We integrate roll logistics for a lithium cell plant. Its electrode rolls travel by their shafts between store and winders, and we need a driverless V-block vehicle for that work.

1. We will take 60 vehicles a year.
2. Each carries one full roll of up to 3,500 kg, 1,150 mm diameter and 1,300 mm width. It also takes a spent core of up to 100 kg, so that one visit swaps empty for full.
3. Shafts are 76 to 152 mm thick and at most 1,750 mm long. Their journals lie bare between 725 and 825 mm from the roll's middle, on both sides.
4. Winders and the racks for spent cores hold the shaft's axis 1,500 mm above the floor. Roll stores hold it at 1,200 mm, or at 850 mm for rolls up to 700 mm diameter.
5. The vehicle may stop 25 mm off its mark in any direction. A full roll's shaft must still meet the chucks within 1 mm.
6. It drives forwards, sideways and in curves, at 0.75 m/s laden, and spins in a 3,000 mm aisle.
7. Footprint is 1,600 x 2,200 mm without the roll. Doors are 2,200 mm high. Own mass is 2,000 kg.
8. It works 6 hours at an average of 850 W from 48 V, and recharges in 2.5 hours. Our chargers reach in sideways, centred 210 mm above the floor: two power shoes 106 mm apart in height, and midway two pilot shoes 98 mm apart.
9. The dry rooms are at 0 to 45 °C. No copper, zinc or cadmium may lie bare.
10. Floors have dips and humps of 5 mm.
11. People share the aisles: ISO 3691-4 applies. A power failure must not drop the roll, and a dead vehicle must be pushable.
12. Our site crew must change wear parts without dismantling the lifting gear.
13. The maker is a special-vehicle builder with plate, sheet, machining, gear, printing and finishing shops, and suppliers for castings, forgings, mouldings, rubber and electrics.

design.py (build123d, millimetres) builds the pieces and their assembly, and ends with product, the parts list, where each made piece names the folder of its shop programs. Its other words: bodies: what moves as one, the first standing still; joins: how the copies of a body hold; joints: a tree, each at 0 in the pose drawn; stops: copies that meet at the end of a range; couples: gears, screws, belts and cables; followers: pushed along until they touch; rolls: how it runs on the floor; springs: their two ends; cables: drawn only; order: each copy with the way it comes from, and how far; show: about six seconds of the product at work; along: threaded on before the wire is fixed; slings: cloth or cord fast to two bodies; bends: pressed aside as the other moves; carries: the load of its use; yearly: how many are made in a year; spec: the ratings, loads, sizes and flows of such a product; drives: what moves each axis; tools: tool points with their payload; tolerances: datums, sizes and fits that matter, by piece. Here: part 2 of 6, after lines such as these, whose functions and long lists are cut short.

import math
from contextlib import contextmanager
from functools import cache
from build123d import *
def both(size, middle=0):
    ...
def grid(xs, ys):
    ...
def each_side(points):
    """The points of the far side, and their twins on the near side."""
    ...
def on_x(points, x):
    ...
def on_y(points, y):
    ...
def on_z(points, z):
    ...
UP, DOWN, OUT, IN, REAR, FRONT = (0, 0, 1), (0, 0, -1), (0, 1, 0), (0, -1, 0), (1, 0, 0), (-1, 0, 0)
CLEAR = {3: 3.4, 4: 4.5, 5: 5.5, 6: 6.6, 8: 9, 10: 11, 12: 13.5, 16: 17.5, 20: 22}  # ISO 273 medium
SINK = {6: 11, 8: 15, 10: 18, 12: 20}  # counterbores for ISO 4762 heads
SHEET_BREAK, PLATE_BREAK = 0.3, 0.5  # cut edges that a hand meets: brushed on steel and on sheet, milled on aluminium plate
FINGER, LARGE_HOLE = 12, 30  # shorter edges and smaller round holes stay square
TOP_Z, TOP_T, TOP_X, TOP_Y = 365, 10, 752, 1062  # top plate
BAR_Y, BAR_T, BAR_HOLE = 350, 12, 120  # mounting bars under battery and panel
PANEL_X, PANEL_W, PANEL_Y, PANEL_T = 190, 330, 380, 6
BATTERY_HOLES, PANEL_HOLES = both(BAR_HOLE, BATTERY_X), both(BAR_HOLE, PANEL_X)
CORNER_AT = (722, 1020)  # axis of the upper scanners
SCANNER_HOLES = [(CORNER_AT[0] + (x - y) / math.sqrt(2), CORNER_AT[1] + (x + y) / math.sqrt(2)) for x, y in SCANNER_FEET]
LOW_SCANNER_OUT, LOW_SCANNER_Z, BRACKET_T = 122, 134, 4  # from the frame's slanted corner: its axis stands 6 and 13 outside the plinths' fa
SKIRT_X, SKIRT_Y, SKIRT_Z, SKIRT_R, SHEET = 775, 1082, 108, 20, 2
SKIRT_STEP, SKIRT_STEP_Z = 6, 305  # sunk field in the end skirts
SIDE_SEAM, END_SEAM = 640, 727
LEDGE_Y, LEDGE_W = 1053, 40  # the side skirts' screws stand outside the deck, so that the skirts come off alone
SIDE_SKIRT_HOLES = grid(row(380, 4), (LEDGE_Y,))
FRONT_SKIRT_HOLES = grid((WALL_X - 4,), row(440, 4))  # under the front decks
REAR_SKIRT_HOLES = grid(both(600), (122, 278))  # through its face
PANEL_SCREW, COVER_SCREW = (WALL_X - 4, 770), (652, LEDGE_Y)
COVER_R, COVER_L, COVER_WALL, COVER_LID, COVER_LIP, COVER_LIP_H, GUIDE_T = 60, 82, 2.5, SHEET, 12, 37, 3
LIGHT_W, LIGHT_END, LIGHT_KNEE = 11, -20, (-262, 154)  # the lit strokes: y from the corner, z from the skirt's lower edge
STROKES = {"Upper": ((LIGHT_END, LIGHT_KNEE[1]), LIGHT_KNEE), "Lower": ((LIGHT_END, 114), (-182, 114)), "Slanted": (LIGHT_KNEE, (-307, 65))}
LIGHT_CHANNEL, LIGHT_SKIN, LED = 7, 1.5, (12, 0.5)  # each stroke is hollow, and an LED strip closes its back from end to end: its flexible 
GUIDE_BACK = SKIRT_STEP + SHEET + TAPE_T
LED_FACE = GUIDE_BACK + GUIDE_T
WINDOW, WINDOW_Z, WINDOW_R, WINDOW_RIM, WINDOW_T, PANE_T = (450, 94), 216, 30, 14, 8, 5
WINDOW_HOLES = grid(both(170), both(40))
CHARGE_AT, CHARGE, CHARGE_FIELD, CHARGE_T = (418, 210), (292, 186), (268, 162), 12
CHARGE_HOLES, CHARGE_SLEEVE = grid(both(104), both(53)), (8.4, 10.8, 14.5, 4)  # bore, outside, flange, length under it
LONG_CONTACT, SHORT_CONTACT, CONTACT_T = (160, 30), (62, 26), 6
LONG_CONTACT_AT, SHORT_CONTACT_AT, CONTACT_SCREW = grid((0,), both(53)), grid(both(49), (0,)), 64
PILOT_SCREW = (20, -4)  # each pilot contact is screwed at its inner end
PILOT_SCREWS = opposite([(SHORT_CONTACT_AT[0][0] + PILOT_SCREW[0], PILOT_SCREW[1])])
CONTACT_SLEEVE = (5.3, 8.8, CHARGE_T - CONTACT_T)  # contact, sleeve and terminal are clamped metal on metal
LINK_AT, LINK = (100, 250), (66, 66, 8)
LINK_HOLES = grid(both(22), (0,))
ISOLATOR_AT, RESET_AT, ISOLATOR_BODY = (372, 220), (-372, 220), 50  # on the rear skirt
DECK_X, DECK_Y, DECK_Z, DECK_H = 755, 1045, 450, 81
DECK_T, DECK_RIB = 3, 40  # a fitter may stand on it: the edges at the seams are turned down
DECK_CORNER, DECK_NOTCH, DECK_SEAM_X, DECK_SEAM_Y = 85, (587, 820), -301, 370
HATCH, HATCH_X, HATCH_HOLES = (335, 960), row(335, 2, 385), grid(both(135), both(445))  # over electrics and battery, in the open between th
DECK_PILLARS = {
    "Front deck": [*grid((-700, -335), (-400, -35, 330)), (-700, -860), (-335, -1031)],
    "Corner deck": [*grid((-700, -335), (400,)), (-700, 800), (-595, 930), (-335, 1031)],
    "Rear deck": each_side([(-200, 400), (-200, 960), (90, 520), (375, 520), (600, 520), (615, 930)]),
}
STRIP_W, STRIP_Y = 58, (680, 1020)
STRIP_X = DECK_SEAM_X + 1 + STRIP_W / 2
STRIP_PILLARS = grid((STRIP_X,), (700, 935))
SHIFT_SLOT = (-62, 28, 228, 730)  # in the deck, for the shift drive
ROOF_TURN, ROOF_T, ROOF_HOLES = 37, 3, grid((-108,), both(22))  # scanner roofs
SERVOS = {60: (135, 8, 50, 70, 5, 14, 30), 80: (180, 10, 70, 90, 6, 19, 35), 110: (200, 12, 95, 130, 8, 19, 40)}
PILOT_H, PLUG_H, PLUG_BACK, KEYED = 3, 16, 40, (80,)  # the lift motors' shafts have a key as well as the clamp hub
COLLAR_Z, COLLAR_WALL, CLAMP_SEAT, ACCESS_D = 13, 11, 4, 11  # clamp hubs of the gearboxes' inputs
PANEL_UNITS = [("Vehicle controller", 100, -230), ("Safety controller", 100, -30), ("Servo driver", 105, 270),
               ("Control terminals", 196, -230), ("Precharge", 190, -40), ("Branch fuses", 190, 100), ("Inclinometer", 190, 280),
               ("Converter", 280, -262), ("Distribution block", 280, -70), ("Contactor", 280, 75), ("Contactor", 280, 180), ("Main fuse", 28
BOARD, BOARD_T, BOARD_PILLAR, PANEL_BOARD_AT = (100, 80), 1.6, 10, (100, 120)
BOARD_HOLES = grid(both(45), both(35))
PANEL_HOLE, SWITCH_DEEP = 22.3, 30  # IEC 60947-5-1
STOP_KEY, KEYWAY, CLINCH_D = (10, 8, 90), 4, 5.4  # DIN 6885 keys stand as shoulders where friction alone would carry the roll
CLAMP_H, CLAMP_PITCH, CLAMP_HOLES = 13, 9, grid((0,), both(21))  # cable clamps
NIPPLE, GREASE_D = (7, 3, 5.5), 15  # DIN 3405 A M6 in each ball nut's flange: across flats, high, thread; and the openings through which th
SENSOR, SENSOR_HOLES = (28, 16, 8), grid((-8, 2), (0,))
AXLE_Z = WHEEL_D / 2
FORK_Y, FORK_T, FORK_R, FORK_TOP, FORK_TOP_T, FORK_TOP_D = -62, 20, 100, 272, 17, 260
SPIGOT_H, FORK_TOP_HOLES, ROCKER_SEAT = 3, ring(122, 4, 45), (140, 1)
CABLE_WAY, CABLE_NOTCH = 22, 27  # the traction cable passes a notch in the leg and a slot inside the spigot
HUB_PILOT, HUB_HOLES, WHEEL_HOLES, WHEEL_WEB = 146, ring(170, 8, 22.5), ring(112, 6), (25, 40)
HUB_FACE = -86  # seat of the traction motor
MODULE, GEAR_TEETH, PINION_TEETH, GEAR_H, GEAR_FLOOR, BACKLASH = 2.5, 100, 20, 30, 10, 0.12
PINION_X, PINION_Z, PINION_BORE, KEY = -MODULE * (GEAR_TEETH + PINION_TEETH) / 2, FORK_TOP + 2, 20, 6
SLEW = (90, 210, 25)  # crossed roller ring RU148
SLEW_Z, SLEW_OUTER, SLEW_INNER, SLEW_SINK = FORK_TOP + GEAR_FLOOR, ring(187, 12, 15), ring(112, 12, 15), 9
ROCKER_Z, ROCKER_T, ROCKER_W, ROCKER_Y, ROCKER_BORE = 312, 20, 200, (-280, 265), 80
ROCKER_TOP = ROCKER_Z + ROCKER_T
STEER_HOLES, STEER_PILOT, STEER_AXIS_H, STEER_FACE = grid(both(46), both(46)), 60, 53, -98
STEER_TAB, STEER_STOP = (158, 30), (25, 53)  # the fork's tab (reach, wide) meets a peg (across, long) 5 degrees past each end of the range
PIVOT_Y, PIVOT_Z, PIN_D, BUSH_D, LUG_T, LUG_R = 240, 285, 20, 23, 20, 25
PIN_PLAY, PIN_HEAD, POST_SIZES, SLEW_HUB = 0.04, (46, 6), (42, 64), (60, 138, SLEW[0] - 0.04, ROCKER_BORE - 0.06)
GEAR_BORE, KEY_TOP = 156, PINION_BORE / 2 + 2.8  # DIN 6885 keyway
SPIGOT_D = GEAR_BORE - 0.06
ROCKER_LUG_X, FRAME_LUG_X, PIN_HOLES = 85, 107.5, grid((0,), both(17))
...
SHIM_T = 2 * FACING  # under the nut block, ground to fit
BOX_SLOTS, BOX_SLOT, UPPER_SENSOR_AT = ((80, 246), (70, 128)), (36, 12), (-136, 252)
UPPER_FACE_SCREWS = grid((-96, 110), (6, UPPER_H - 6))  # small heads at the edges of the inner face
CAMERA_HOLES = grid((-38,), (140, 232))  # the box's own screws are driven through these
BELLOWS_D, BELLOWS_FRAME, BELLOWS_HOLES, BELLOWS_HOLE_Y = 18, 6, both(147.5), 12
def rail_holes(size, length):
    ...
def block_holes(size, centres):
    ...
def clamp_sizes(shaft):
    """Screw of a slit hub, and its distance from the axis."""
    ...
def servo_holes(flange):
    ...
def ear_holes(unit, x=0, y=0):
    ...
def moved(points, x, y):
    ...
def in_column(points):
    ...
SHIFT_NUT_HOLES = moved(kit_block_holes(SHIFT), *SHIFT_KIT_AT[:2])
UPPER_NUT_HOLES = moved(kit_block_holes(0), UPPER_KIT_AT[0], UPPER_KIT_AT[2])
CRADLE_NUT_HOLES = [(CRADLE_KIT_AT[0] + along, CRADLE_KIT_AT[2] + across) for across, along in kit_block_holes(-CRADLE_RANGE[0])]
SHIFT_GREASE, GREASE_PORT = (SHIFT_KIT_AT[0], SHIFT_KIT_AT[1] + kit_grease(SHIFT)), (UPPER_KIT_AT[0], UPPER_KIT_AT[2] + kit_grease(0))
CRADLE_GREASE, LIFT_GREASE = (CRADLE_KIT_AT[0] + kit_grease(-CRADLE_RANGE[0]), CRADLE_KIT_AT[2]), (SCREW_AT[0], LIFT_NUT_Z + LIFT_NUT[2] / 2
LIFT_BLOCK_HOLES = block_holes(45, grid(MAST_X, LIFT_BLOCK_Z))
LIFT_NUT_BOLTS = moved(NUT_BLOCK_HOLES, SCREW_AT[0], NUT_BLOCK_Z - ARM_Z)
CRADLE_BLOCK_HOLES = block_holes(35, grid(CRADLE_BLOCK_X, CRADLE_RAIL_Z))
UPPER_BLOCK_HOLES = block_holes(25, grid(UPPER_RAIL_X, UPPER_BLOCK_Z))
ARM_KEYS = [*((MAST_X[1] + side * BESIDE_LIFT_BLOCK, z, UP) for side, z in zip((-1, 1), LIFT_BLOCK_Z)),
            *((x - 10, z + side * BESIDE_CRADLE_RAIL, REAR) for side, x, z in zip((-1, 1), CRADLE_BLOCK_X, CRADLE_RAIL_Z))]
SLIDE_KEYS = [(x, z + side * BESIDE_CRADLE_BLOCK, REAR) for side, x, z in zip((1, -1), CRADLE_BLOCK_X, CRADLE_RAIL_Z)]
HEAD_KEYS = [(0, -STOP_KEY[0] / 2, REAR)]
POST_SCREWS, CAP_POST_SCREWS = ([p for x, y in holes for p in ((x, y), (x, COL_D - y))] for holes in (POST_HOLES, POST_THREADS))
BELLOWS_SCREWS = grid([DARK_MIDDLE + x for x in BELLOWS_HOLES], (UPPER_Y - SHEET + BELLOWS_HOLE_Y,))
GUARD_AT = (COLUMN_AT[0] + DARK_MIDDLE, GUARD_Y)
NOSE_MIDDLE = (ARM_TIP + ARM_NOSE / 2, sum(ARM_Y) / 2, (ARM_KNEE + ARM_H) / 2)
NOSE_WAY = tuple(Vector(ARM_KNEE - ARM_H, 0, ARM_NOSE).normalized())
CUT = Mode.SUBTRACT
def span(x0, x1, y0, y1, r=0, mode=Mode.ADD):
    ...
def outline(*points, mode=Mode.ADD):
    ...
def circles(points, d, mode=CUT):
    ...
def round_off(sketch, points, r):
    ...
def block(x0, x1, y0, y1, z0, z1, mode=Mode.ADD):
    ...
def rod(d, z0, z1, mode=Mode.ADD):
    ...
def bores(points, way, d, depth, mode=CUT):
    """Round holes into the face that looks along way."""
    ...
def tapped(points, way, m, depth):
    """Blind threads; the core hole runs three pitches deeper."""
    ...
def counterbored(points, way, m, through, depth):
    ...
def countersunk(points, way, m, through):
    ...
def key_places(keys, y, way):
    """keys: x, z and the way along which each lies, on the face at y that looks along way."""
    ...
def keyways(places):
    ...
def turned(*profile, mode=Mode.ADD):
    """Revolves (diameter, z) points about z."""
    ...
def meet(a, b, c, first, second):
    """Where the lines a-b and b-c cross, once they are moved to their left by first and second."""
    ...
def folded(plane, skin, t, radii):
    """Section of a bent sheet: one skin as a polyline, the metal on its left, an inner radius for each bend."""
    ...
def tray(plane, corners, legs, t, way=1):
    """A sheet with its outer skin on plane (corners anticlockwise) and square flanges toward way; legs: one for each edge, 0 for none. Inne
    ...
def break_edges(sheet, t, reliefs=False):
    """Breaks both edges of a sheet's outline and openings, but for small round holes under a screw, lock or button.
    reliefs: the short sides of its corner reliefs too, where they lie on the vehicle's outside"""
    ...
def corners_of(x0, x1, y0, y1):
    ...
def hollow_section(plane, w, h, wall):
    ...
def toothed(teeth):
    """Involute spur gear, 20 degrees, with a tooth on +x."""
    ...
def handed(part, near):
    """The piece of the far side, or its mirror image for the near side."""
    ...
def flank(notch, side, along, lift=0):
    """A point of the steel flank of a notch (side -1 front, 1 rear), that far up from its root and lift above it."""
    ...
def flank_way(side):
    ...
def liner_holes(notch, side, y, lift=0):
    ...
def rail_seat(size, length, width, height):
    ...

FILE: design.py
def make_electrics_panel():
    with BuildPart() as part:
        with BuildSketch():
            span(*both(PANEL_W / 2, PANEL_X), -PANEL_Y, PANEL_Y, 10)
            circles(grid(PANEL_HOLES, both(BAR_Y)), CLEAR[8])
            circles([p for unit, x, y in PANEL_UNITS for p in ear_holes(unit, x, y)], 4)
            circles(moved(BOARD_HOLES, *PANEL_BOARD_AT), 3)
        extrude(amount=PANEL_T)
        break_edges(part, PANEL_T)
        chamfer([edge for edge in part.edges().group_by(Axis.Z)[0] if edge.is_closed and edge.radius < CLEAR[8] / 2], SHEET_BREAK)  # the threads lie open below
    return part.part


def make_io_board():
    with BuildPart() as part:
        with BuildSketch():
            Rectangle(*BOARD)
            circles(BOARD_HOLES, 3.2)
        extrude(amount=BOARD_T)
    return part.part


# ---------------------------------------------------------------- skirts, corners and deck; origins on the outer face at the skirt's lower edge

SKIRT_H = TOP_Z + SHEET - SKIRT_Z


def side_skirt(charging):
    with BuildPart() as part:
        extrude(folded(Plane.YZ, [(-LEDGE_W, 0), (0, 0), (0, SKIRT_H), (-LEDGE_W, SKIRT_H)], SHEET, (SKIRT_R - SHEET,) * 2), SIDE_SEAM - 0.5, both=True)
        break_edges(part, SHEET)
        bores(on_z(moved(SIDE_SKIRT_HOLES, 0, -SKIRT_Y), SKIRT_H), UP, CLEAR[5], SHEET)
        if charging:
            plate, link = (-CHARGE_AT[0], CHARGE_AT[1] - SKIRT_Z), (-LINK_AT[0], LINK_AT[1] - SKIRT_Z)
            with BuildSketch(Plane.XZ):
                span(*both(82, plate[0]), *both(68, plate[1]), 8)
                circles(moved(CHARGE_HOLES, *plate), CLEAR[8], Mode.ADD)
                circles(moved(LINK_HOLES, *link), CLEAR[4], Mode.ADD)
                circles([link], 14, Mode.ADD)
            extrude(amount=SHEET, mode=CUT)
    return part.part


def make_side_skirt():
    return side_skirt(False)


def make_charging_skirt():
    return side_skirt(True)


def end_section(flange):
    step = SKIRT_STEP_Z - SKIRT_Z
    skin = [(-28, 0), (-SKIRT_STEP, 0), (-SKIRT_STEP, step - 6), (0, step + 6), (0, SKIRT_H), (-flange, SKIRT_H)]
    return folded(Plane.XZ, skin, SHEET, (SHEET, SHEET, SHEET, SKIRT_R - SHEET))


def end_skirt(rear):
    with BuildPart() as part:
        extrude(end_section(54), END_SEAM - 0.5, both=True)
        break_edges(part, SHEET)
        if not rear:
            bores(on_z(moved(FRONT_SKIRT_HOLES, -SKIRT_X, 0), SKIRT_H), UP, CLEAR[5], SHEET)
        with BuildSketch(Plane.YZ.offset(-SKIRT_STEP)):
            span(*both(WINDOW[0] / 2 - WINDOW_RIM - 6), *both(WINDOW[1] / 2 - WINDOW_RIM - 6, WINDOW_Z - SKIRT_Z), 10)
            circles(moved(WINDOW_HOLES, 0, WINDOW_Z - SKIRT_Z), CLEAR[4], Mode.ADD)
            if rear:
                circles(moved([ISOLATOR_AT, RESET_AT], 0, -SKIRT_Z), PANEL_HOLE, Mode.ADD)
                circles(moved(REAR_SKIRT_HOLES, 0, -SKIRT_Z), CLEAR[5], Mode.ADD)
        extrude(amount=-SHEET, mode=CUT)
    return part.part


def make_front_skirt():
    return end_skirt(False)


def make_rear_skirt():
    return end_skirt(True)


def pane_outline(gap, mode=Mode.ADD):
    RectangleRounded(WINDOW[0] - 2 * WINDOW_RIM - gap, WINDOW[1] - 2 * WINDOW_RIM - gap, WINDOW_R - WINDOW_RIM - gap / 2, mode=mode)


def make_window_frame():
    with BuildPart() as part:
        with BuildSketch():
            RectangleRounded(*WINDOW, WINDOW_R)
            pane_outline(0, CUT)
            circles(WINDOW_HOLES, 4)
        extrude(amount=WINDOW_T)
        chamfer([edge for edge in part.edges().group_by(Axis.Z)[-1] if not edge.is_closed], PLATE_BREAK)
    return part.part


def make_window_pane():
    with BuildPart() as part:
        with BuildSketch():
            pane_outline(2)
        extrude(amount=PANE_T)
    return part.part


def make_charging_plate():
    with BuildPart() as part:
        with BuildSketch():
            Rectangle(*CHARGE)
        extrude(amount=CHARGE_T)
        with BuildSketch(Plane.XY.offset(CHARGE_T)):
            RectangleRounded(*CHARGE_FIELD, 8.5)
        extrude(amount=-2, mode=CUT)
        with BuildSketch(Plane.XY.offset(CHARGE_T)):
            for (w, h), places in ((LONG_CONTACT, LONG_CONTACT_AT), (SHORT_CONTACT, SHORT_CONTACT_AT)):
                with Locations(*places):
                    RectangleRounded(w + 0.6, h + 0.6, 6.3)
        extrude(amount=-CONTACT_T, mode=CUT)
        bores(on_z(contact_screws(), CHARGE_T), UP, CONTACT_SLEEVE[1] + 0.2, CHARGE_T)
        bores(on_z(CHARGE_HOLES, CHARGE_T), UP, CHARGE_SLEEVE[1] + 0.2, CHARGE_T)
        bores(on_z(CHARGE_HOLES, CHARGE_T), UP, SINK[8], CHARGE_T - CHARGE_SLEEVE[3])
    return part.part


def contact_screws():
    return [*(p for place in LONG_CONTACT_AT for p in moved(grid(both(CONTACT_SCREW), (0,)), *place)), *PILOT_SCREWS]


def contact(size, holes):
    with BuildPart() as part:
        with BuildSketch():
            RectangleRounded(*size, 6)
        extrude(amount=CONTACT_T)
        countersunk(on_z(holes, CONTACT_T), UP, 5, CONTACT_T)
    return part.part


def make_power_contact():
    return contact(LONG_CONTACT, grid(both(CONTACT_SCREW), (0,)))


def make_pilot_contact():
    return contact(SHORT_CONTACT, [PILOT_SCREW])


COVER_W, PANEL_L = SKIRT_X - SIDE_SEAM - 0.5, SKIRT_Y - END_SEAM - 0.5


@cache
def corner_body(inset, length):
    """The corner's form, that far under its skin; origin where the two skirt faces would meet."""
    beyond = 5 if inset > 0 else 0
    with BuildPart() as body:
        with BuildSketch(Plane.XY.offset(-beyond)) as plan:
            span(-COVER_W - beyond, -inset, -length - beyond, -inset)
            round_off(plan, [(0, 0)], COVER_R - inset)
        extrude(amount=SKIRT_H + beyond - min(inset, COVER_LID))
        rim = [e for e in body.edges().group_by(Axis.Z)[-1] if e.center().X > 1 - COVER_W - beyond and e.center().Y > 1 - length - beyond]
        fillet(rim, SKIRT_R - inset)
    return body.part


def light_strokes(width):
    """The lit strokes, as seen on the vehicle's end."""
    with BuildSketch(Plane.YZ) as strokes:
        for a, b in STROKES.values():
            SlotCenterPoint(((a[0] + b[0]) / 2, (a[1] + b[1]) / 2), b, width)
    return strokes.sketch


def corner_panel(mirrored):
    """Carries the end skirt's section on to the corner cover."""
    with BuildPart() as part:
        extrude(end_section(66), PANEL_L, dir=IN)
        block(-70, 1, -COVER_L - 0.2, 1, -1, SKIRT_H + 1, CUT)
        extrude(light_strokes(LIGHT_W + 0.4), -20, mode=CUT)
        break_edges(part, SHEET)
        bores(on_z(moved([PANEL_SCREW, SCANNER_HOLES[0]], -SKIRT_X, -SKIRT_Y), SKIRT_H), UP, CLEAR[5], SHEET)
    return handed(part.part, mirrored)


def make_corner_panel_a():
    return corner_panel(False)


def make_corner_panel_b():
    return corner_panel(True)


def corner_cover(low_scanner):
    lip = [(COVER_LIP, -COVER_L), (COVER_LIP, -38), (-38, COVER_LIP), (-85, COVER_LIP), (-100, -1), (-100, -COVER_L)]
    with BuildPart() as part:
        add(corner_body(0, COVER_L))
        with BuildSketch():
            outline(*lip)
        extrude(amount=COVER_LIP_H)
        add(corner_body(COVER_WALL, COVER_L), mode=CUT)
        with BuildSketch():
            outline(*(meet(lip[k - 1], lip[k], lip[(k + 1) % len(lip)], COVER_WALL, COVER_WALL) for k in range(len(lip))))
        extrude(amount=COVER_LIP_H - COVER_WALL, mode=CUT)
        block(-SKIRT_STEP - SHEET, -1, -COVER_L, COVER_WALL - COVER_L, 0, SKIRT_STEP_Z - SKIRT_Z + 8)  # flank of the sunk field
        block(-COVER_W, -100, -COVER_WALL - 1, 1, 0, SKIRT_R, CUT)
        with BuildSketch(Plane.YZ.offset(-COVER_W)):  # the side skirt's lower blend runs on to the lip
            circles([(-SKIRT_R, SKIRT_R)], 2 * SKIRT_R, Mode.ADD)
            circles([(-SKIRT_R, SKIRT_R)], 2 * (SKIRT_R - COVER_WALL))
            span(-14, 0, 0, SKIRT_R, mode=Mode.INTERSECT)
        extrude(amount=COVER_W - 100)
        extrude(light_strokes(LIGHT_W + 0.4), -40, mode=CUT)
        bores(on_z(moved([COVER_SCREW, CORNER_AT if low_scanner else SCANNER_HOLES[1]], -SKIRT_X, -SKIRT_Y), SKIRT_H), UP, CLEAR[5], COVER_LID)
        if low_scanner:
            with Locations(Rot(0, 0, 45)):
                Box(140, 68, 2 * 21, mode=CUT)
        else:
            bores([(CORNER_AT[0] - SKIRT_X, CORNER_AT[1] - SKIRT_Y, SKIRT_H)], UP, 15, COVER_LID)  # scanner cable
    return handed(part.part, not low_scanner)


def make_scanner_corner():
    return corner_cover(True)


def make_plain_corner():
    return corner_cover(False)


def stroke_body(width, skin):
    """The strokes, from that far under the corner's face and the sunk field."""
    with BuildPart() as body:
        extrude(light_strokes(width), -40)
        add(corner_body(skin, PANEL_L), mode=Mode.INTERSECT)
        block(-SKIRT_STEP - skin, 0, -PANEL_L, skin - COVER_L, 0, SKIRT_H, CUT)
    return body.part


def light_guide(mirrored):
    """Hollow strokes with a thin, milky face, on a back that is taped behind the corner panel."""
    with BuildPart() as part:
        add(stroke_body(LIGHT_W, 0))
        add(corner_body(LED_FACE, PANEL_L), mode=CUT)
        with BuildSketch(Plane.YZ.offset(-GUIDE_BACK)):
            span(-325, -90, 50, 170, 10)
        extrude(amount=-GUIDE_T)
        add(stroke_body(LIGHT_CHANNEL, LIGHT_SKIN), mode=CUT)
    return handed(part.part, mirrored)


def make_light_guide_a():
    return light_guide(False)


def make_light_guide_b():
    return light_guide(True)


def roof_place(turn):
    return Rot(0, 0, turn) * Pos(CORNER_AT[0], -CORNER_AT[1], 0) * Rot(0, 0, -ROOF_TURN)


def roof_screws(turn):
    return [(roof_place(turn) * Pos(x, y)).position for x, y in ROOF_HOLES]


def deck(holes, corners, legs):
    tray(Plane.XY, corners, legs, DECK_T, -1)
    bores(on_z(holes, 0), UP, CLEAR[5], DECK_T)


def make_front_deck():
    x, y = DECK_SEAM_X - 1, DECK_SEAM_Y - 1
    corners = [(x, -DECK_Y), (x, y), (-DECK_X, y), (-DECK_X, DECK_CORNER - DECK_Y), (DECK_CORNER - DECK_X, -DECK_Y)]
    with BuildPart() as part:
        deck(DECK_PILLARS["Front deck"], corners, (DECK_RIB, DECK_RIB, DECK_H, DECK_H, DECK_H))
        break_edges(part, DECK_T, reliefs=True)
    return part.part


def make_corner_deck():
    x, y = DECK_SEAM_X - 1, DECK_SEAM_Y + 1
    corners = [(x, y), (x, DECK_Y), (-DECK_NOTCH[0], DECK_Y), (-DECK_X, DECK_NOTCH[1]), (-DECK_X, y)]
    with BuildPart() as part:
        deck(DECK_PILLARS["Corner deck"], corners, (DECK_RIB, DECK_H, DECK_H, DECK_H, DECK_RIB))
        bores(roof_screws(180), UP, CLEAR[4], DECK_T)
        break_edges(part, DECK_T, reliefs=True)
    return part.part


def make_rear_deck():
    x = DECK_SEAM_X + 1
    corners = [(x, -DECK_Y), (DECK_NOTCH[0], -DECK_Y), (DECK_X, -DECK_NOTCH[1]), (DECK_X, DECK_Y - DECK_CORNER), (DECK_X - DECK_CORNER, DECK_Y), (x, DECK_Y)]
    with BuildPart() as part:
        deck(DECK_PILLARS["Rear deck"], corners, (*[DECK_H] * 5, 0))
        bores(roof_screws(0), UP, CLEAR[4], DECK_T)
        with BuildSketch():  # openings under the platform
            for side in (1, -1):
                for rail_x, rail_y, _, blocks in SHIFT_RAILS.values():
                    span(*both(48, rail_x), *both(max(blocks) + 75 + SHIFT, side * rail_y), 5)
                span(*(LIFT_AXIS[0] + edge for edge in MOTOR_SLOT), *both(MOTOR_SLOT_END, side * LIFT_AXIS[1]), 4)
                span(*both(43, TRUNK_MOVING[0]), side * (TRUNK_MOVING[1] - 15 - SHIFT), side * (COLUMN_AT[1] + FOOT_CABLE[1] + 25 + SHIFT), 10)
                span(*both(STRIP_W + 1, x), side * (STRIP_Y[0] - 1), side * (STRIP_Y[1] + 1), 2)
            circles(each_side(moved(SHUTTER_GUIDES, *LIFT_AXIS)), 4, Mode.ADD)
            span(*SHIFT_SLOT, 5)
            span(*both(HATCH[0] + 1, sum(HATCH_X) / 2), *both(HATCH[1] / 2 + 1), 1)
        extrude(amount=-DECK_T, mode=CUT)
        break_edges(part, DECK_T, reliefs=True)
    return part.part


def make_deck_hatch():
    with BuildPart() as part:
        deck(HATCH_HOLES, corners_of(*both(HATCH[0] / 2 - 0.5), *both(HATCH[1] / 2)), (0, DECK_RIB, 0, DECK_RIB))
        break_edges(part, DECK_T)
    return part.part


def make_deck_strip():
    with BuildPart() as part:
        with BuildSketch():
            span(*both(STRIP_W / 2), *STRIP_Y, 2)
            circles(moved(STRIP_PILLARS, -STRIP_X, 0), CLEAR[5])
        extrude(amount=-DECK_T)
        break_edges(part, DECK_T)
    return part.part


def make_motor_shutter():
    """Origin on the lift screw's axis."""
    (front, rear), (side_bar, end_bar) = MOTOR_SLOT, SHUTTER_BARS
    with BuildPart() as part:
        with BuildSketch():
            span(front - side_bar, rear + side_bar, *both(SHUTTER_WINDOW + end_bar), 8)
            span(front, rear, *both(SHUTTER_WINDOW), 4, CUT)
            with Locations(*SHUTTER_GUIDES):
                SlotOverall(2 * SHUTTER_TRAVEL + SHUTTER_SLEEVE[1], SHUTTER_SLEEVE[1] + 0.5, rotation=90, mode=CUT)
        extrude(amount=SHUTTER_T / 2, both=True)
    return part.part


def make_scanner_roof():
    """Its screws are sunk: the platform passes over the rear one."""
    with BuildPart() as part:
        with BuildSketch() as plan:
            Circle(50)
            span(-122, 0, -50, 50)
            round_off(plan, [(-122, -50), (-122, 50)], 8)
        extrude(amount=ROOF_T)
        countersunk(on_z(ROOF_HOLES, ROOF_T), UP, 4, ROOF_T)
    return part.part


# ---------------------------------------------------------------- drive unit pieces


def make_rocker():
    """Turned over for the near side, so it has the hub's seat on both faces; the screws' heads bear on the upper one."""
    with BuildPart() as part:
        with BuildSketch() as plan:
            span(*both(ROCKER_W / 2), *ROCKER_Y, 10)
            span(PINION_X - 55, 0, -55, 55, 10)
            round_off(plan, grid((-ROCKER_W / 2,), both(55)), 10)
            span(*both(SPRING_AT[1][0] + SPRING[1] / 2), ROCKER_Y[0], SPRING_AT[1][1] + 45, 10)
            circles([(0, 0)], ROCKER_BORE)
            circles(SLEW_INNER, CLEAR[8])
            circles([(PINION_X, 0)], STEER_PILOT)
            circles(moved(STEER_HOLES, PINION_X, 0), 6)
            circles(SPRING_AT, POST_STEM + 8)
            circles(TOWING_AT, 12)
            circles([(0, 165)], 90)
        extrude(amount=ROCKER_T)
        for z, way in ((0, DOWN), (ROCKER_T, UP)):
            bores([(0, 0, z)], way, *ROCKER_SEAT)
    return part.part


def make_rocker_lug():
    with BuildPart() as part:
        with BuildSketch(Plane.YZ):
            Circle(LUG_R)
            outline((LUG_R, 0), (LUG_R, ROCKER_Z - PIVOT_Z), (-70, ROCKER_Z - PIVOT_Z), (-70, ROCKER_Z - PIVOT_Z - 8), (0, -LUG_R))
            circles([(0, 0)], BUSH_D)
        extrude(amount=LUG_T / 2, both=True)
    return part.part


def make_steering_stop():
    with BuildPart() as part:
        rod(STEER_STOP[0], -STEER_STOP[1], 0)
    return part.part


def make_pivot_pin():
    d, length, (head, high) = PIN_D - PIN_PLAY, FRAME_LUG_X - ROCKER_LUG_X + LUG_T + 1.5, PIN_HEAD
    with BuildPart() as part:
        turned((0, high), (head - 1, high), (head, high - 0.5), (head, 0), (d, 0), (d, 1 - length), (d - 2, -length), (0, -length))
        bores(on_z(PIN_HOLES, high), UP, CLEAR[5], high)
    return part.part


def make_spring_post():
    """Its head holds the spring down, its shoulder ends the bump."""
    shoulder, under, (collar, head) = ROCKER_TOP + BUMP - STOP_SHELF_Z, ROCKER_TOP + SPRING[2] - STOP_SHELF_Z, POST_SIZES
    with BuildPart() as part:
        turned((0, 0), (POST_STEM - 2, 0), (POST_STEM, 1), (POST_STEM, shoulder), (collar - 2, shoulder), (collar, shoulder + 1), (collar, under), (head, under),
               (head, under + POST_HEAD_T - 1), (head - 2, under + POST_HEAD_T), (0, under + POST_HEAD_T))
        tapped([(0, 0, 0)], DOWN, 12, 24)
    return part.part


def make_suspension_spring():
    wire, outside, fitted, _ = SPRING
    with BuildPart() as part:
        turned((outside - 2 * wire, 0), (outside, 0), (outside, fitted), (outside - 2 * wire, fitted))
    return part.part


def make_slew_hub():
    """Spaces the roller ring's inner race from the rocker and centres both."""
    h, (bore, flange, lower, upper) = ROCKER_Z + ROCKER_SEAT[1] - SLEW_Z - SLEW[2], SLEW_HUB
    with BuildPart() as part:
        turned((bore, -10), (lower - 2, -10), (lower, -9), (lower, 0), (flange, 0), (flange, h), (upper, h), (upper, h + 7), (upper - 2, h + 8), (bore, h + 8))
        bores(on_z(SLEW_INNER, h), UP, CLEAR[8], h)
    return part.part

def make_ring_gear():
    with BuildPart() as part:
        extrude(toothed(GEAR_TEETH), GEAR_H)
        turned((0, 0), (GEAR_BORE, 0), (GEAR_BORE, GEAR_FLOOR), (SLEW[1], GEAR_FLOOR), (SLEW[1], GEAR_H - 1), (SLEW[1] + 2, GEAR_H), (0, GEAR_H), mode=CUT)
        bores(on_z(SLEW_OUTER, GEAR_FLOOR), UP, CLEAR[8], GEAR_FLOOR)
    return part.part


def make_pinion():
    with BuildPart() as part:
        extrude(toothed(PINION_TEETH), GEAR_H)
        turned((0, 0), (PINION_BORE, 0), (PINION_BORE, GEAR_H - 0.5), (PINION_BORE + 1, GEAR_H), (0, GEAR_H), mode=CUT)
        block(0, KEY_TOP, *both(KEY / 2), 0, GEAR_H, CUT)
    return part.part


def make_fork_top():
    """Turned half round for the near side."""
    with BuildPart() as part:
        with BuildSketch():
            Circle(FORK_TOP_D / 2)
            span(0, STEER_TAB[0], *both(STEER_TAB[1] / 2), 3)
            circles(SLEW_OUTER, 8)
        extrude(amount=-FORK_TOP_T)
        turned((0, 0), (SPIGOT_D, 0), (SPIGOT_D, SPIGOT_H - 0.5), (SPIGOT_D - 1, SPIGOT_H), (0, SPIGOT_H))
        with BuildSketch(Plane.XY.offset(SPIGOT_H)):
            Circle(SLEW[0] / 2)
            span(*both(CABLE_WAY / 2), *both(GEAR_BORE / 2 - 5), 5)
            circles(FORK_TOP_HOLES, 7, Mode.ADD)  # they hold it on the mill
        extrude(amount=-SPIGOT_H - FORK_TOP_T, mode=CUT)
    return part.part


def make_fork_leg():
    """Origin on the axle."""
    top = FORK_TOP - FORK_TOP_T - AXLE_Z
    with BuildPart() as part:
        with BuildSketch(Plane.XZ):
            Circle(FORK_R)
            span(-FORK_R, FORK_R, 0, top)
            span(*both(CABLE_WAY / 2), *both(CABLE_NOTCH, top), 8, CUT)
            circles(HUB_HOLES, CLEAR[10])
        extrude(amount=FORK_T)
        break_edges(part, FORK_T)
        bores([(0, 0, 0)], OUT, HUB_PILOT, FORK_T)
        bores([(FORK_R, HUB_FACE + COLLAR_Z - FORK_Y, clamp_sizes(SERVOS[110][5])[1])], REAR, ACCESS_D, FORK_R)  # way to the motor shaft's clamp screw
    return part.part


# ---------------------------------------------------------------- small screw drive pieces


def make_drive_housing():
    seat, top, (room, neck, web) = KIT_L - 2 * KIT_BEARING[2], KIT_L - CAP_GAP, KIT_BORES
    with BuildPart() as part:
        block(KIT_SEAT, 30, *both(KIT_W / 2), 0, top)
        turned((0, 0), (SERVOS[60][2], 0), (SERVOS[60][2], PILOT_H + 1), (room, PILOT_H + 1), (room, seat - web), (neck, seat - web), (neck, seat),
               (KIT_BEARING[1], seat), (KIT_BEARING[1], top - 0.5), (KIT_BEARING[1] + 1, top), (0, top), mode=CUT)
        tapped(on_z(servo_holes(60), 0), DOWN, 5, 14)
        tapped(on_z(KIT_CAP_HOLES, top), UP, 5, 12)
        counterbored(on_x(KIT_HOLES, 30), REAR, 6, 30 - KIT_SEAT, 30 - KIT_SEAT - KIT_GRIP)
        bores([(30, 0, KIT_PORT[1])], REAR, KIT_PORT[0], 22)  # way to the coupling's clamp screws
    return part.part


def make_bearing_cap():
    with BuildPart() as part:
        with BuildSketch():
            RectangleRounded(56, 66, 6)
            circles([(0, 0)], 29)
        extrude(amount=KIT_CAP_T)
        countersunk(on_z(KIT_CAP_HOLES, KIT_CAP_T), UP, 5, KIT_CAP_T)  # flush heads leave the buffer its stroke
    return part.part


def make_nut_block():
    body = KIT_NUT[0] + KIT_NUT_PLAY
    with BuildPart() as part:
        block(-KIT_FACE, KIT_FACE, *both(KIT_W / 2), 0, KIT_BLOCK_L)
        turned((0, 0), (body + 1, 0), (body, 0.5), (body, KIT_BLOCK_L), (0, KIT_BLOCK_L), mode=CUT)
        tapped(on_z(KIT_NUT_HOLES, 0), DOWN, 6, 12)
        tapped(on_x(KIT_BLOCK_HOLES, KIT_FACE), REAR, 6, 14)
    return part.part


def make_nut_shim():
    with BuildPart() as part:
        with BuildSketch():
            span(*both(KIT_W / 2), 0, KIT_BLOCK_L)
            circles(KIT_BLOCK_HOLES, CLEAR[6])
        extrude(amount=SHIM_T)
    return part.part


# ---------------------------------------------------------------- platform pieces


def make_platform_plate():
    """Origin under the column's front inner corner."""
    (front, inner), (rear, _) = in_column(grid(PLATFORM_X, (PLATFORM_Y,)))
    edge, tongue = COL_D - 5, TONGUE_Y - COLUMN_AT[1]
    with BuildPart() as part:
        with BuildSketch():
            outline((front, inner), (70, inner), (130, -110), (520, -110), (560, inner), (560, tongue), (rear, tongue), (rear, edge), (COL_W, edge), (COL_W, COL_D), (0, COL_D), (0, edge), (front, edge))
            span(*MOTOR_WELL, 10, CUT)
            span(290, 400, 70, 215, 20, CUT)
            circles([FOOT_CABLE], 50)
            circles(FOOT_BOLTS, 20)
            circles(FOOT_DOWELS, DOWEL_D)
            circles(in_column(block_holes(45, SHIFT_BLOCKS)), CLEAR[10])
            circles(in_column(SHIFT_NUT_HOLES), CLEAR[6])
            with Locations(*in_column([(SHIFT_GREASE[0], SHIFT_GREASE[1] - GREASE_D)])):
                SlotCenterToCenter(2 * GREASE_D, 20, rotation=90, mode=CUT)
            circles(in_column(TUBE_BOLTS), 12)
            circles(in_column([*moved(GUARD_HOLES, *GUARD_AT), *BEAM_END_PILLARS, *BACK_BEAM_PILLARS, *moved(TRUNK_HOLES, *TRUNK_MOVING)]), 5)
        extrude(amount=PLATE_T / 2, both=True)
        break_edges(part, PLATE_T)
    return part.part


def make_front_tube():
    """Its bolts go in through the top wall and bear on the bottom one."""
    _, high, wall = TUBE
    bolts = moved(each_side(TUBE_BOLTS), -TUBE_X, 0)
    with BuildPart() as part:
        extrude(hollow_section(Plane.XZ, *TUBE), TUBE_L / 2, both=True)
        bores(on_z(bolts, high / 2), UP, 22, wall)
        bores(on_z(bolts, -high / 2), DOWN, CLEAR[12], wall)
        bores(on_z(moved(BEAM_PILLARS, -TUBE_X, 0), high / 2), UP, 5, wall)
    return part.part


BEAM_H, KNEE_H, BEAM_Y = BEAM_Z[1] - BEAM_Z[0], BEAM_KNEE - BEAM_Z[0], COLUMN_AT[1] + COL_D - SHEET


def make_beam_cover():
    front, rear = BEAM_X
    with BuildPart() as part:
        skin = [(rear, PLATE_T + 4), (rear, BEAM_H), (front + BEAM_SLOPE, BEAM_H), (front, KNEE_H), (front, 0)]
        extrude(folded(Plane.XZ, skin, SHEET, (BEAM_R - SHEET, SHEET, SHEET)), BEAM_Y, both=True)
        break_edges(part, SHEET)
        bores(on_z([*BEAM_PILLARS, *each_side(BEAM_END_PILLARS)], BEAM_H), UP, CLEAR[5], SHEET)
        bores([(*SHIFT_GREASE, BEAM_H)], UP, GREASE_D, SHEET)
    return part.part


def beam_end(chamfered):
    front, rear = BEAM_X
    with BuildPart() as part:
        with BuildSketch(Plane.XZ) as end:
            outline((front, 0), (rear, 0), (rear, BEAM_H), *([(front + BEAM_SLOPE, BEAM_H), (front, KNEE_H)] if chamfered else [(front, BEAM_H)]))
            round_off(end, [(rear, BEAM_H)], BEAM_R)
        extrude(amount=SHEET / 2, both=True)
        break_edges(part, SHEET)
    return part.part


def make_near_beam_end():
    return beam_end(False)


def make_far_beam_end():
    return beam_end(True)


def make_back_beam_cover():
    w = BACK_BEAM_X[1] - BACK_BEAM_X[0]
    with BuildPart() as part:
        extrude(folded(Plane.XZ, [(w, 0), (w, KNEE_H), (w - BEAM_SLOPE, BEAM_H), (0, BEAM_H), (0, BEAM_H - BACK_BEAM_LIP)], SHEET, (SHEET,) * 3), BEAM_Y, both=True)
        break_edges(part, SHEET)
        bores(on_z(moved(each_side(BACK_BEAM_PILLARS), -BACK_BEAM_X[0], 0), BEAM_H), UP, CLEAR[5], SHEET)
    return part.part


def make_back_beam_end():
    w = BACK_BEAM_X[1] - BACK_BEAM_X[0]
    with BuildPart() as part:
        with BuildSketch(Plane.XZ):
            outline((0, 0), (w, 0), (w, KNEE_H), (w - BEAM_SLOPE, BEAM_H), (0, BEAM_H))
        extrude(amount=SHEET / 2, both=True)
        break_edges(part, SHEET)
    return part.part


def make_bellows_guard():
    w = PANEL_EDGE[1] - PANEL_EDGE[0]
    with BuildPart() as part:
        extrude(folded(Plane.YZ, [(-GUARD_FOOT, 0), (0, 0), (0, GUARD_H)], GUARD_T, (GUARD_T,)), w / 2, both=True)
        fillet(part.edges().filter_by(Axis.Y).group_by(Axis.Z)[-1], GUARD_R)
        break_edges(part, GUARD_T)
        bores(on_z(GUARD_HOLES, GUARD_T), UP, CLEAR[5], GUARD_T)
        for side in (1, -1):  # room for the platform's screws
            block(side * (w / 2 - 14), side * w / 2, -GUARD_FOOT, -19, 0, GUARD_T, CUT)
    return part.part


# ---------------------------------------------------------------- column pieces


def make_column_foot():
    with BuildPart() as part:
        with BuildSketch():
            span(0, COL_W, -CAP_LIP, COL_D)
            span(*MOTOR_WELL, 10, CUT)
            circles([FOOT_CABLE], 50)
            circles(FOOT_BOLTS, CLEAR[20])
            circles(FOOT_DOWELS, DOWEL_SLIP)
            circles([*POST_SCREWS, *BELLOWS_SCREWS], 4)
        extrude(amount=FOOT_T / 2, both=True)
        break_edges(part, FOOT_T)
    return part.part


def make_column_cap():
    with BuildPart() as part:
        with BuildSketch():
            span(0, COL_W, -CAP_LIP - SHEET, COL_D, CAP_R)
            circles(CAP_HOLES, CLEAR[8])
            circles(CAP_POST_SCREWS, CLEAR[4])
            circles(BELLOWS_SCREWS, 4)
        extrude(amount=CAP_T / 2, both=True)
        chamfer([edge for face in part.faces().filter_by(Axis.Z) for edge in face.outer_wire().edges()], PLATE_BREAK)
    return part.part


def spine(near):
    (wide, high, middle), (x, _, z) = UPPER_RECESS, UPPER_KIT_AT
    with BuildPart() as part:
        with BuildSketch(Plane.XZ):
            span(FACE_X, COL_W - REAR_T, 0, COL_H)
            span(130, 270, 340, 520, 30, CUT)
            span(405, 585, 90, 290, 30, CUT)
            span(405, 585, 1240, 1390, 30, CUT)
            span(425, 585, UPPER_Z + z - 140, UPPER_Z + z - 5, 10, CUT)  # the short lift's motor stands in here
            circles(moved(KIT_HOLES, x, UPPER_Z + z), 6)
            circles([p for unit, x, z in COLUMN_UNITS for p in ear_holes(unit, x, z)], 4)
            circles(moved(BOARD_HOLES, *COLUMN_BOARD_AT), 3)
        extrude(amount=SPINE_T / 2, both=True)
        with BuildSketch(Plane.XZ.offset(SPINE_T / 2)):
            span(*both(wide / 2, x), *both(high / 2, UPPER_Z + z + middle), 10)
        extrude(amount=-FACING, mode=CUT)
    return handed(part.part, near)


def make_far_spine():
    return spine(False)


def make_near_spine():
    return spine(True)


def make_mast_tube():
    with BuildPart() as part:
        extrude(hollow_section(Plane.XY, *MAST), COL_H)
    return part.part


def make_lift_seat():
    """Along x like its rail, the groove's floor on z = 0; the cap's screw goes into its upper end."""
    wide, high = LIFT_BAR
    with BuildPart() as part:
        with BuildSketch(Plane.XY.offset(-SEAT_T)):
            span(-LIFT_RAIL_Z, COL_H - LIFT_RAIL_Z, *both(wide / 2))
        extrude(amount=high)
        block(-COL_H, COL_H, *both(RAIL_GROOVE / 2), 0, high, CUT)
        bores(on_z(grid(rail_holes(45, LIFT_RAIL_L), (0,)), 0), UP, 12, SEAT_T)
        tapped([(COL_H - LIFT_RAIL_Z, 0, -SEAT_T / 2)], REAR, 8, 14)
    return part.part


def make_upper_seat():
    return rail_seat(25, UPPER_RAIL_L, *UPPER_SEAT)


def housing_pad(low, high, holes, keys=()):
    with BuildPart() as part:
        with BuildSketch(Plane.XZ):
            span(*both(PAD_W / 2), low, high)
            circles(holes, 12)
        extrude(amount=PAD_T / 2, both=True)
        if keys:
            keyways(key_places(keys, PAD_T / 2, OUT))
    return part.part


def make_lower_pad():
    return housing_pad(0, LOWER_H, LOWER_HOLES)


def make_head_pad():
    return housing_pad(-30, HEAD_H, HEAD_HOLES, HEAD_KEYS)


def make_front_panel():
    with BuildPart() as part:
        with BuildSketch(Plane.YZ):
            Rectangle(FACE_Y[1] - FACE_Y[0], COL_H)
        extrude(amount=-FACE_T)
        break_edges(part, FACE_T)
    return part.part


def rear_wall(near):
    """Origin at the foot of the column's rear inner edge."""
    lip = DOOR_X[1] + 4 - COL_W
    with BuildPart() as part:
        extrude(folded(Plane.XY, [(lip, 0), (0, 0), (0, COL_D), (lip, COL_D)], REAR_T, (REAR_T, REAR_T)), COL_H)
        holes = [*(p for z in HINGE_Z for p in moved(HINGE_WALL_HOLES, HINGE_AT[1], COL_H / 2 + z)), *moved(CHAIN_HOLES, CHAIN_Y, CHAIN_FIXED_Z),
                 *((WALL_CLAMP_AT[0] + y, WALL_CLAMP_AT[1]) for _, y in CLAMP_HOLES)]
        bores(on_x(holes, 0), REAR, CLEAR[4], REAR_T)
        bores([(0, *REAR_STOP_AT)], REAR, PANEL_HOLE, REAR_T)
        break_edges(part, REAR_T)
    return handed(part.part, near)


def make_far_rear_wall():
    return rear_wall(False)


def make_near_rear_wall():
    return rear_wall(True)


def make_switch_bracket():
    with BuildPart() as part:
        with BuildSketch(Plane.XY):
            span(-115, 9, -12, 12, 3)
            circles(SENSOR_HOLES, 3)
        extrude(amount=-SWITCH_BRACKET_T)
    return part.part


def make_corner_post():
    with BuildPart() as part:
        tray(Plane.XZ, corners_of(0, POST_W, *both(COL_H / 2)), (POST_D, 0, POST_D, POST_D), SHEET)
        for holes, d in ((POST_HOLES, CLEAR[4]), (POST_THREADS, CLINCH_D)):
            bores([(x, -y, COL_H / 2) for x, y in holes], UP, d, COL_H)
        break_edges(part, SHEET)
    return part.part


def make_door():
    with BuildPart() as part:
        tray(Plane.XZ, corners_of(*DOOR_X, *both(COL_H / 2 - DOOR_GAP)), (DOOR_LEG, 0, DOOR_LEG, 0), SHEET)
        break_edges(part, SHEET)
        with BuildSketch(Plane.XZ):
            circles(grid((LOCK_X,), LOCK_Z), 19.2, Mode.ADD)
            circles([p for z in HINGE_Z for p in moved(HINGE_DOOR_HOLES, HINGE_AT[0], z)], CLEAR[4], Mode.ADD)
            span(*both(PULL[0] / 2 - 3, PULL_X), *both(PULL[1] / 2 - 3))
        extrude(amount=SHEET, mode=CUT)
    return part.part


def make_door_keeper():
    """The door shuts on its front, and the lock's cam turns behind it."""
    with BuildPart() as part:
        with BuildSketch(Plane.XZ):
            span(*KEEPER_X, *both(KEEPER_H / 2), 5)
        extrude(amount=KEEPER_T)
    return part.part


def make_door_rib():
    with BuildPart() as part:
        with BuildSketch(Plane.YZ):
            span(-12, 0, *both(COL_H / 2 - 40))
        extrude(amount=BRACKET_T / 2, both=True)
    return part.part


def pillow_block(height, holes):
    """Origin on the lift screw's axis; the ears lie on a pad toward -y."""
    ear = EAR_H - HOUSING_R
    with BuildSketch() as plan:
        span(*both(HOUSING_W / 2), -HOUSING_R, HOUSING_R)
        span(*both(PAD_W / 2), -HOUSING_R, ear)
    extrude(plan.sketch, height)
    bores(on_y(holes, ear), OUT, CLEAR[12], EAR_H)


def make_lower_housing():
    seat = LOWER_BORE[1]
    with BuildPart() as part:
        pillow_block(LOWER_H, LOWER_HOLES)
        turned((0, 0), (GEARBOX_PILOT, 0), (GEARBOX_PILOT, 6), (LOWER_BORE[0], 6), (LOWER_BORE[0], seat), (FOOT_BEARING[1], seat), (FOOT_BEARING[1], LOWER_H - 1), (FOOT_BEARING[1] + 2, LOWER_H), (0, LOWER_H), mode=CUT)
        tapped(on_z(GEARBOX_HOLES, 0), DOWN, 8, 16)
        tapped(on_z(HEAD_CAP_HOLES, LOWER_H), UP, 8, 18)  # for the brake
        bores([(0, HOUSING_R, COUPLING_PORT[1])], OUT, COUPLING_PORT[0], 40)  # way to the coupling's clamp screws
    return part.part


def make_head_housing():
    seat, top = HEAD_H - 2 * HEAD_BEARING[2], HEAD_H - CAP_GAP
    with BuildPart() as part:
        pillow_block(top, HEAD_HOLES)
        turned((0, 0), (HEAD_BORE[0], 0), (HEAD_BORE[0], seat - 6), (HEAD_BORE[1], seat - 6), (HEAD_BORE[1], seat), (HEAD_BEARING[1], seat), (HEAD_BEARING[1], top - 1), (HEAD_BEARING[1] + 2, top), (0, top), mode=CUT)
        tapped(on_z(HEAD_CAP_HOLES, top), UP, 8, 16)
    return part.part


def make_head_cap():
    with BuildPart() as part:
        with BuildSketch():
            RectangleRounded(HOUSING_W, HOUSING_W, 8)
            circles([(0, 0)], HEAD_BORE[1])
            circles(HEAD_CAP_HOLES, CLEAR[8])
        extrude(amount=HEAD_CAP_T)
    return part.part


def make_lift_nut_block():
    face, body = CARRIAGE_Y - SCREW_AT[1], LIFT_NUT[0] + LIFT_NUT_PLAY
    with BuildPart() as part:
        block(*both(NUT_BLOCK_W / 2), -56, face, 0, NUT_BLOCK_H)
        turned((0, 0), (body + 2, 0), (body, 1), (body, NUT_BLOCK_H), (0, NUT_BLOCK_H), mode=CUT)
        tapped(on_z(LIFT_NUT_HOLES, 0), DOWN, 10, 22)
        tapped(on_y(NUT_BLOCK_HOLES, face), OUT, 16, 28)
    return part.part


# ---------------------------------------------------------------- lower arm pieces


def arm_plate(near):
    """Arm and lift carriage in one"""
    (front, rear), (low, high) = CARRIAGE_X, CARRIAGE_Z
    bottom, top = SHEET, ARM_H - SHEET
    with BuildPart() as part:
        with BuildSketch(Plane.XZ) as side:
            outline((-460, bottom), (front, bottom), (front, low), (rear, low), (rear, high), (front, high), (front, top), (-540, top), (-540, 195), (-460, 195))
            round_off(side, [(front, bottom), (front, top), (-460, 195)], 12)
            span(135, 255, -20, 205, 30, CUT)
            span(-70, 75, 162, 192, 12, CUT)  # cable way from the arm into the column
            circles(LIFT_BLOCK_HOLES, CLEAR[10])
            circles(LIFT_NUT_BOLTS, CLEAR[16])
            circles(grid([CRADLE_RAIL_X + x for x in rail_holes(35, CRADLE_RAIL_L)], CRADLE_RAIL_Z), 8)
            circles([(CRADLE_KIT_AT[0] + along, CRADLE_KIT_AT[2] + across) for across, along in KIT_HOLES], 6)
            circles(moved(CLAMP_HOLES, *ARM_CLAMP_AT), 4)
            circles([LIFT_GREASE], GREASE_D)
        extrude(amount=FACED_T / 2, both=True)
        keyways(key_places(ARM_KEYS, -FACED_T / 2, IN))
        tapped(on_x(moved(CHAIN_HOLES, CHAIN_Y - CARRIAGE_Y - FACED_T / 2, CHAIN_Z), rear), REAR, 4, 10)
        tapped(on_z(grid(SHELL_HOLES, (0,)), top), UP, 5, 10)
        tapped(on_z(grid(SHELL_HOLES, (0,)), bottom), DOWN, 5, 10)
    return handed(part.part, near)


def make_far_arm_plate():
    return arm_plate(False)


def make_near_arm_plate():
    return arm_plate(True)


def arm_outline(inset, rear):
    skin = [(ARM_TIP, 0), (rear, 0), (rear, ARM_H), (ARM_TIP + ARM_NOSE, ARM_H), (ARM_TIP, ARM_KNEE)]
    moves = (inset, 0, inset, inset, inset)
    return [meet(skin[k - 1], skin[k], skin[(k + 1) % 5], moves[k - 1], moves[k]) for k in range(5)]


def arm_shell(near):
    depth = ARM_Y[1] - ARM_Y[0]
    with BuildPart() as part:
        tray(Plane.XZ.offset(-ARM_Y[1]), arm_outline(0, ARM_REAR), (depth, 0, depth, depth, depth), SHEET)
        bores(on_z(grid(SHELL_HOLES, (CARRIAGE_Y + FACED_T / 2,)), ARM_H), UP, CLEAR[5], ARM_H)
        bores(on_z(grid(WALL_HOLES, (WALL_HOLE_Y,)), ARM_H), UP, CLEAR[4], ARM_H)
        bores([NOSE_MIDDLE], NOSE_WAY, STOP_CUP[0] + 0.3, SHEET)
        break_edges(part, SHEET, reliefs=True)
    return handed(part.part, near)


def make_far_arm_shell():
    return arm_shell(False)


def make_near_arm_shell():
    return arm_shell(True)


def arm_wall(near):
    face = ARM_Y[0] + LID_T
    corners = arm_outline(SHEET, ARM_REAR)
    corners[0], corners[4] = ((x + 0.5, z) for x, z in (corners[0], corners[4]))
    corners[3] = (corners[3][0] + 6, corners[3][1])
    with BuildPart() as part:
        tray(Plane.XZ.offset(-face), corners, (22, CARRIAGE_Y - 4 - face, 22, 0, 0), ARM_WALL_T, -1)
        with BuildSketch(Plane.XZ.offset(-face)):
            span(*ARM_WINDOW, 3)
            span(-635, -500, 222, 322, 10)  # service openings under the lid
            span(-460, -292, 222, 322, 10)
            circles(LID_HOLES, 4, Mode.ADD)
            with Locations(*LID_PULLS):
                Rectangle(*LID_PULL)
        extrude(amount=-ARM_WALL_T, mode=CUT)
        chamfer([edge for edge in part.edges(Select.LAST).filter_by(GeomType.LINE) if edge.length > FINGER], SHEET_BREAK)  # the outer edges lie inside the shell
        bores(on_z(grid(WALL_HOLES, (WALL_HOLE_Y,)), ARM_H), UP, 4, ARM_H)
    return handed(part.part, near)


def make_far_arm_wall():
    return arm_wall(False)


def make_near_arm_wall():
    return arm_wall(True)


def make_arm_lid():
    _, _, rear_top, nose, knee = arm_outline(SHEET + 0.5, ARM_REAR - 8)
    with BuildPart() as part:
        with BuildSketch(Plane.XZ):
            outline((knee[0], LID_Z), (rear_top[0], LID_Z), rear_top, nose, knee)
            circles(LID_HOLES, CLEAR[4])
        extrude(amount=LID_T / 2, both=True)
        break_edges(part, LID_T)
        with BuildSketch(Plane.XZ):
            with Locations(*LID_PULLS):
                Rectangle(LID_PULL[0] - 3, LID_PULL[1] - 3)
        extrude(amount=LID_T / 2, both=True, mode=CUT)
    return part.part


def make_stop_cup():
    outside, inside, deep, floor = STOP_CUP
    with BuildPart() as part:
        turned((PANEL_HOLE, -deep), (inside, -deep), (inside, 0), (outside, 0), (outside, -deep - floor), (PANEL_HOLE, -deep - floor))
    return part.part


def slide(near):
    with BuildPart() as part:
        with BuildSketch(Plane.XZ):
            span(*SLIDE_X, *SLIDE_Z, 6)
            circles(ROOT_BOLTS, CLEAR[16])
            circles(ROOT_SCREWS, 12)
            circles(ROOT_DOWELS, DOWEL_D)
            circles([SLIDE_CABLE], SLIDE_CABLE_D)
            with Locations((CRADLE_GREASE[0] - GREASE_D, CRADLE_GREASE[1])):
                SlotCenterToCenter(2 * GREASE_D, GREASE_D, mode=CUT)
        extrude(amount=-SLIDE_T)
        break_edges(part, SLIDE_T)
        counterbored(on_y(CRADLE_BLOCK_HOLES, 0), IN, 8, SLIDE_T, 9)
        counterbored(on_y(CRADLE_NUT_HOLES, 0), IN, 6, SLIDE_T, 7)
        keyways(key_places(SLIDE_KEYS, SLIDE_T, OUT))
    return handed(part.part, near)


def make_far_slide():
    return slide(False)


def make_near_slide():
    return slide(True)


def cradle_root(near):
    with BuildPart() as part:
        with BuildSketch(Plane.XZ):
            span(*SLIDE_X, *ROOT_Z, 4)
            circles(ROOT_BOLTS, 16)
            circles(ROOT_DOWELS, DOWEL_D)
            circles([SLIDE_CABLE], SLIDE_CABLE_D)
        extrude(amount=FACED_T)
        break_edges(part, FACED_T)
        counterbored(on_y(ROOT_SCREWS, -FACED_T), IN, 12, FACED_T, ROOT_SINK)
    return handed(part.part, near)


def make_far_cradle_root():
    return cradle_root(False)


def make_near_cradle_root():
    return cradle_root(True)


def make_cradle_strut():
    with BuildPart() as part:
        extrude(hollow_section(Plane.XZ, *STRUT), (SLIDE_Y - FACED_T - PLATE_T) / 2, both=True)
    return part.part


def cradle(near):
    (tip, rear), (bottom, top) = CRADLE_X, CRADLE_Z
    front_end, rear_end = flank(CRADLE_NOTCH, -1, 104), flank(CRADLE_NOTCH, 1, 125)
    with BuildPart() as part:
        with BuildSketch(Plane.XZ) as side:
            outline((tip + 40, bottom), (rear, bottom), (rear, top), (-452, top), (-460, rear_end[1] + 3), rear_end, flank(CRADLE_NOTCH, 1, 0), front_end, (tip, front_end[1]), (tip, bottom + 48))
            circles(moved([CRADLE_NOTCH], 0, RELIEF_UP), RELIEF_D)
            with Locations(CRADLE_EYE):
                SlotOverall(36, 18, mode=CUT)
            span(-296, -278, 103, 123, 2, CUT)  # vents the strut
        extrude(amount=PLATE_T / 2, both=True)
        break_edges(part, PLATE_T)
        for side in (-1, 1):
            tapped(liner_holes(CRADLE_NOTCH, side, 0), flank_way(side), 5, 12)
        tapped(on_y(moved([(-x, z) for x, z in SENSOR_HOLES], *CRADLE_SENSOR_AT), PLATE_T / 2), OUT, 3, 6)
    return handed(part.part, near)


def make_far_cradle():
    return cradle(False)


def make_near_cradle():
    return cradle(True)


def make_liner():
    with BuildPart() as part:
        with BuildSketch():
            span(0, LINER_L, *both(PLATE_T / 2))
        extrude(amount=LINER_T)
        countersunk(on_z(grid(LINER_HOLES, (0,)), LINER_T), UP, 5, LINER_T)
    return part.part

# ---------------------------------------------------------------- upper arm pieces


def upper_arm(near):
    reach = UPPER_NOTCH_W / 2 / math.cos(math.radians(VEE))
    front_end, rear_end = (flank(UPPER_NOTCH, side, reach) for side in (-1, 1))
    (front, rear), seat = CARRIER_X, UPPER_SENSOR_AT[1] - SENSOR[2] / 2
    with BuildPart() as part:
        with BuildSketch(Plane.XZ) as side:
            outline((UPPER_TIP + 98, 0), (front, 0), (front, -72), (rear, -72), (rear, 287), (front, 287), (front, UPPER_H), (rear_end[0], UPPER_H), rear_end,
                    flank(UPPER_NOTCH, 1, 0), front_end, (front_end[0], UPPER_H), (UPPER_TIP, UPPER_H), (UPPER_TIP, 111))
            round_off(side, [(front, 0)], 40)
            round_off(side, [(front, UPPER_H)], 12)
            circles(moved([UPPER_NOTCH], 0, RELIEF_UP), RELIEF_D)
            span(*both(SENSOR[0] / 2 + 1, UPPER_SENSOR_AT[0]), seat, UPPER_H + 1, mode=CUT)  # the shaft sensor lies in the rear lip
            span(225, 490, 5, 240, 30, CUT)  # behind the panel
            circles(DARK_HOLES, 5)
        extrude(amount=-PLATE_T)
        break_edges(part, PLATE_T)
        block(front, rear, FACED_T, PLATE_T, -UPPER_H, 2 * UPPER_H, CUT)
        counterbored(on_y(UPPER_BLOCK_HOLES, 0), IN, 6, PLATE_T, 10)
        counterbored(on_y(UPPER_NUT_HOLES, 0), IN, 6, PLATE_T, 12)
        bores(on_y([GREASE_PORT], 0), IN, GREASE_D, PLATE_T)
        tapped(on_y(CAMERA_HOLES, PLATE_T), OUT, 4, 9)
        tapped(on_z(moved(SENSOR_HOLES, UPPER_SENSOR_AT[0], PLATE_T / 2), seat), UP, 3, 6)
        tapped(on_y(UPPER_FACE_SCREWS, 0), IN, 3, 8)
        for side in (-1, 1):
            tapped(liner_holes(UPPER_NOTCH, side, PLATE_T / 2), flank_way(side), 5, 12)
    return handed(part.part, near)


def make_far_upper_arm():
    return upper_arm(False)


def make_near_upper_arm():
    return upper_arm(True)


def dark_panel(near):
    with BuildPart() as part:
        tray(Plane.XZ, corners_of(*PANEL_EDGE, *DARK_Z), (BELLOWS_D + 2, 29, BELLOWS_D + 2, 29), SHEET, -1)
        block(PANEL_EDGE[0] - 1, PANEL_EDGE[0] + 2 * SHEET + 1, -1, 30, -32, UPPER_H + 10, CUT)  # the arm leaves here
        break_edges(part, SHEET)
        with BuildSketch(Plane.XZ):
            circles(DARK_HOLES, CLEAR[5], Mode.ADD)
            circles([GREASE_PORT], GREASE_D, Mode.ADD)
        extrude(amount=-SHEET, mode=CUT)
        bores([(DARK_MIDDLE + x, BELLOWS_HOLE_Y, DARK_Z[1]) for x in BELLOWS_HOLES], UP, CLINCH_D, DARK_Z[1] - DARK_Z[0])
    return handed(part.part, near)


def make_far_dark_panel():
    return dark_panel(False)


def make_near_dark_panel():
    return dark_panel(True)
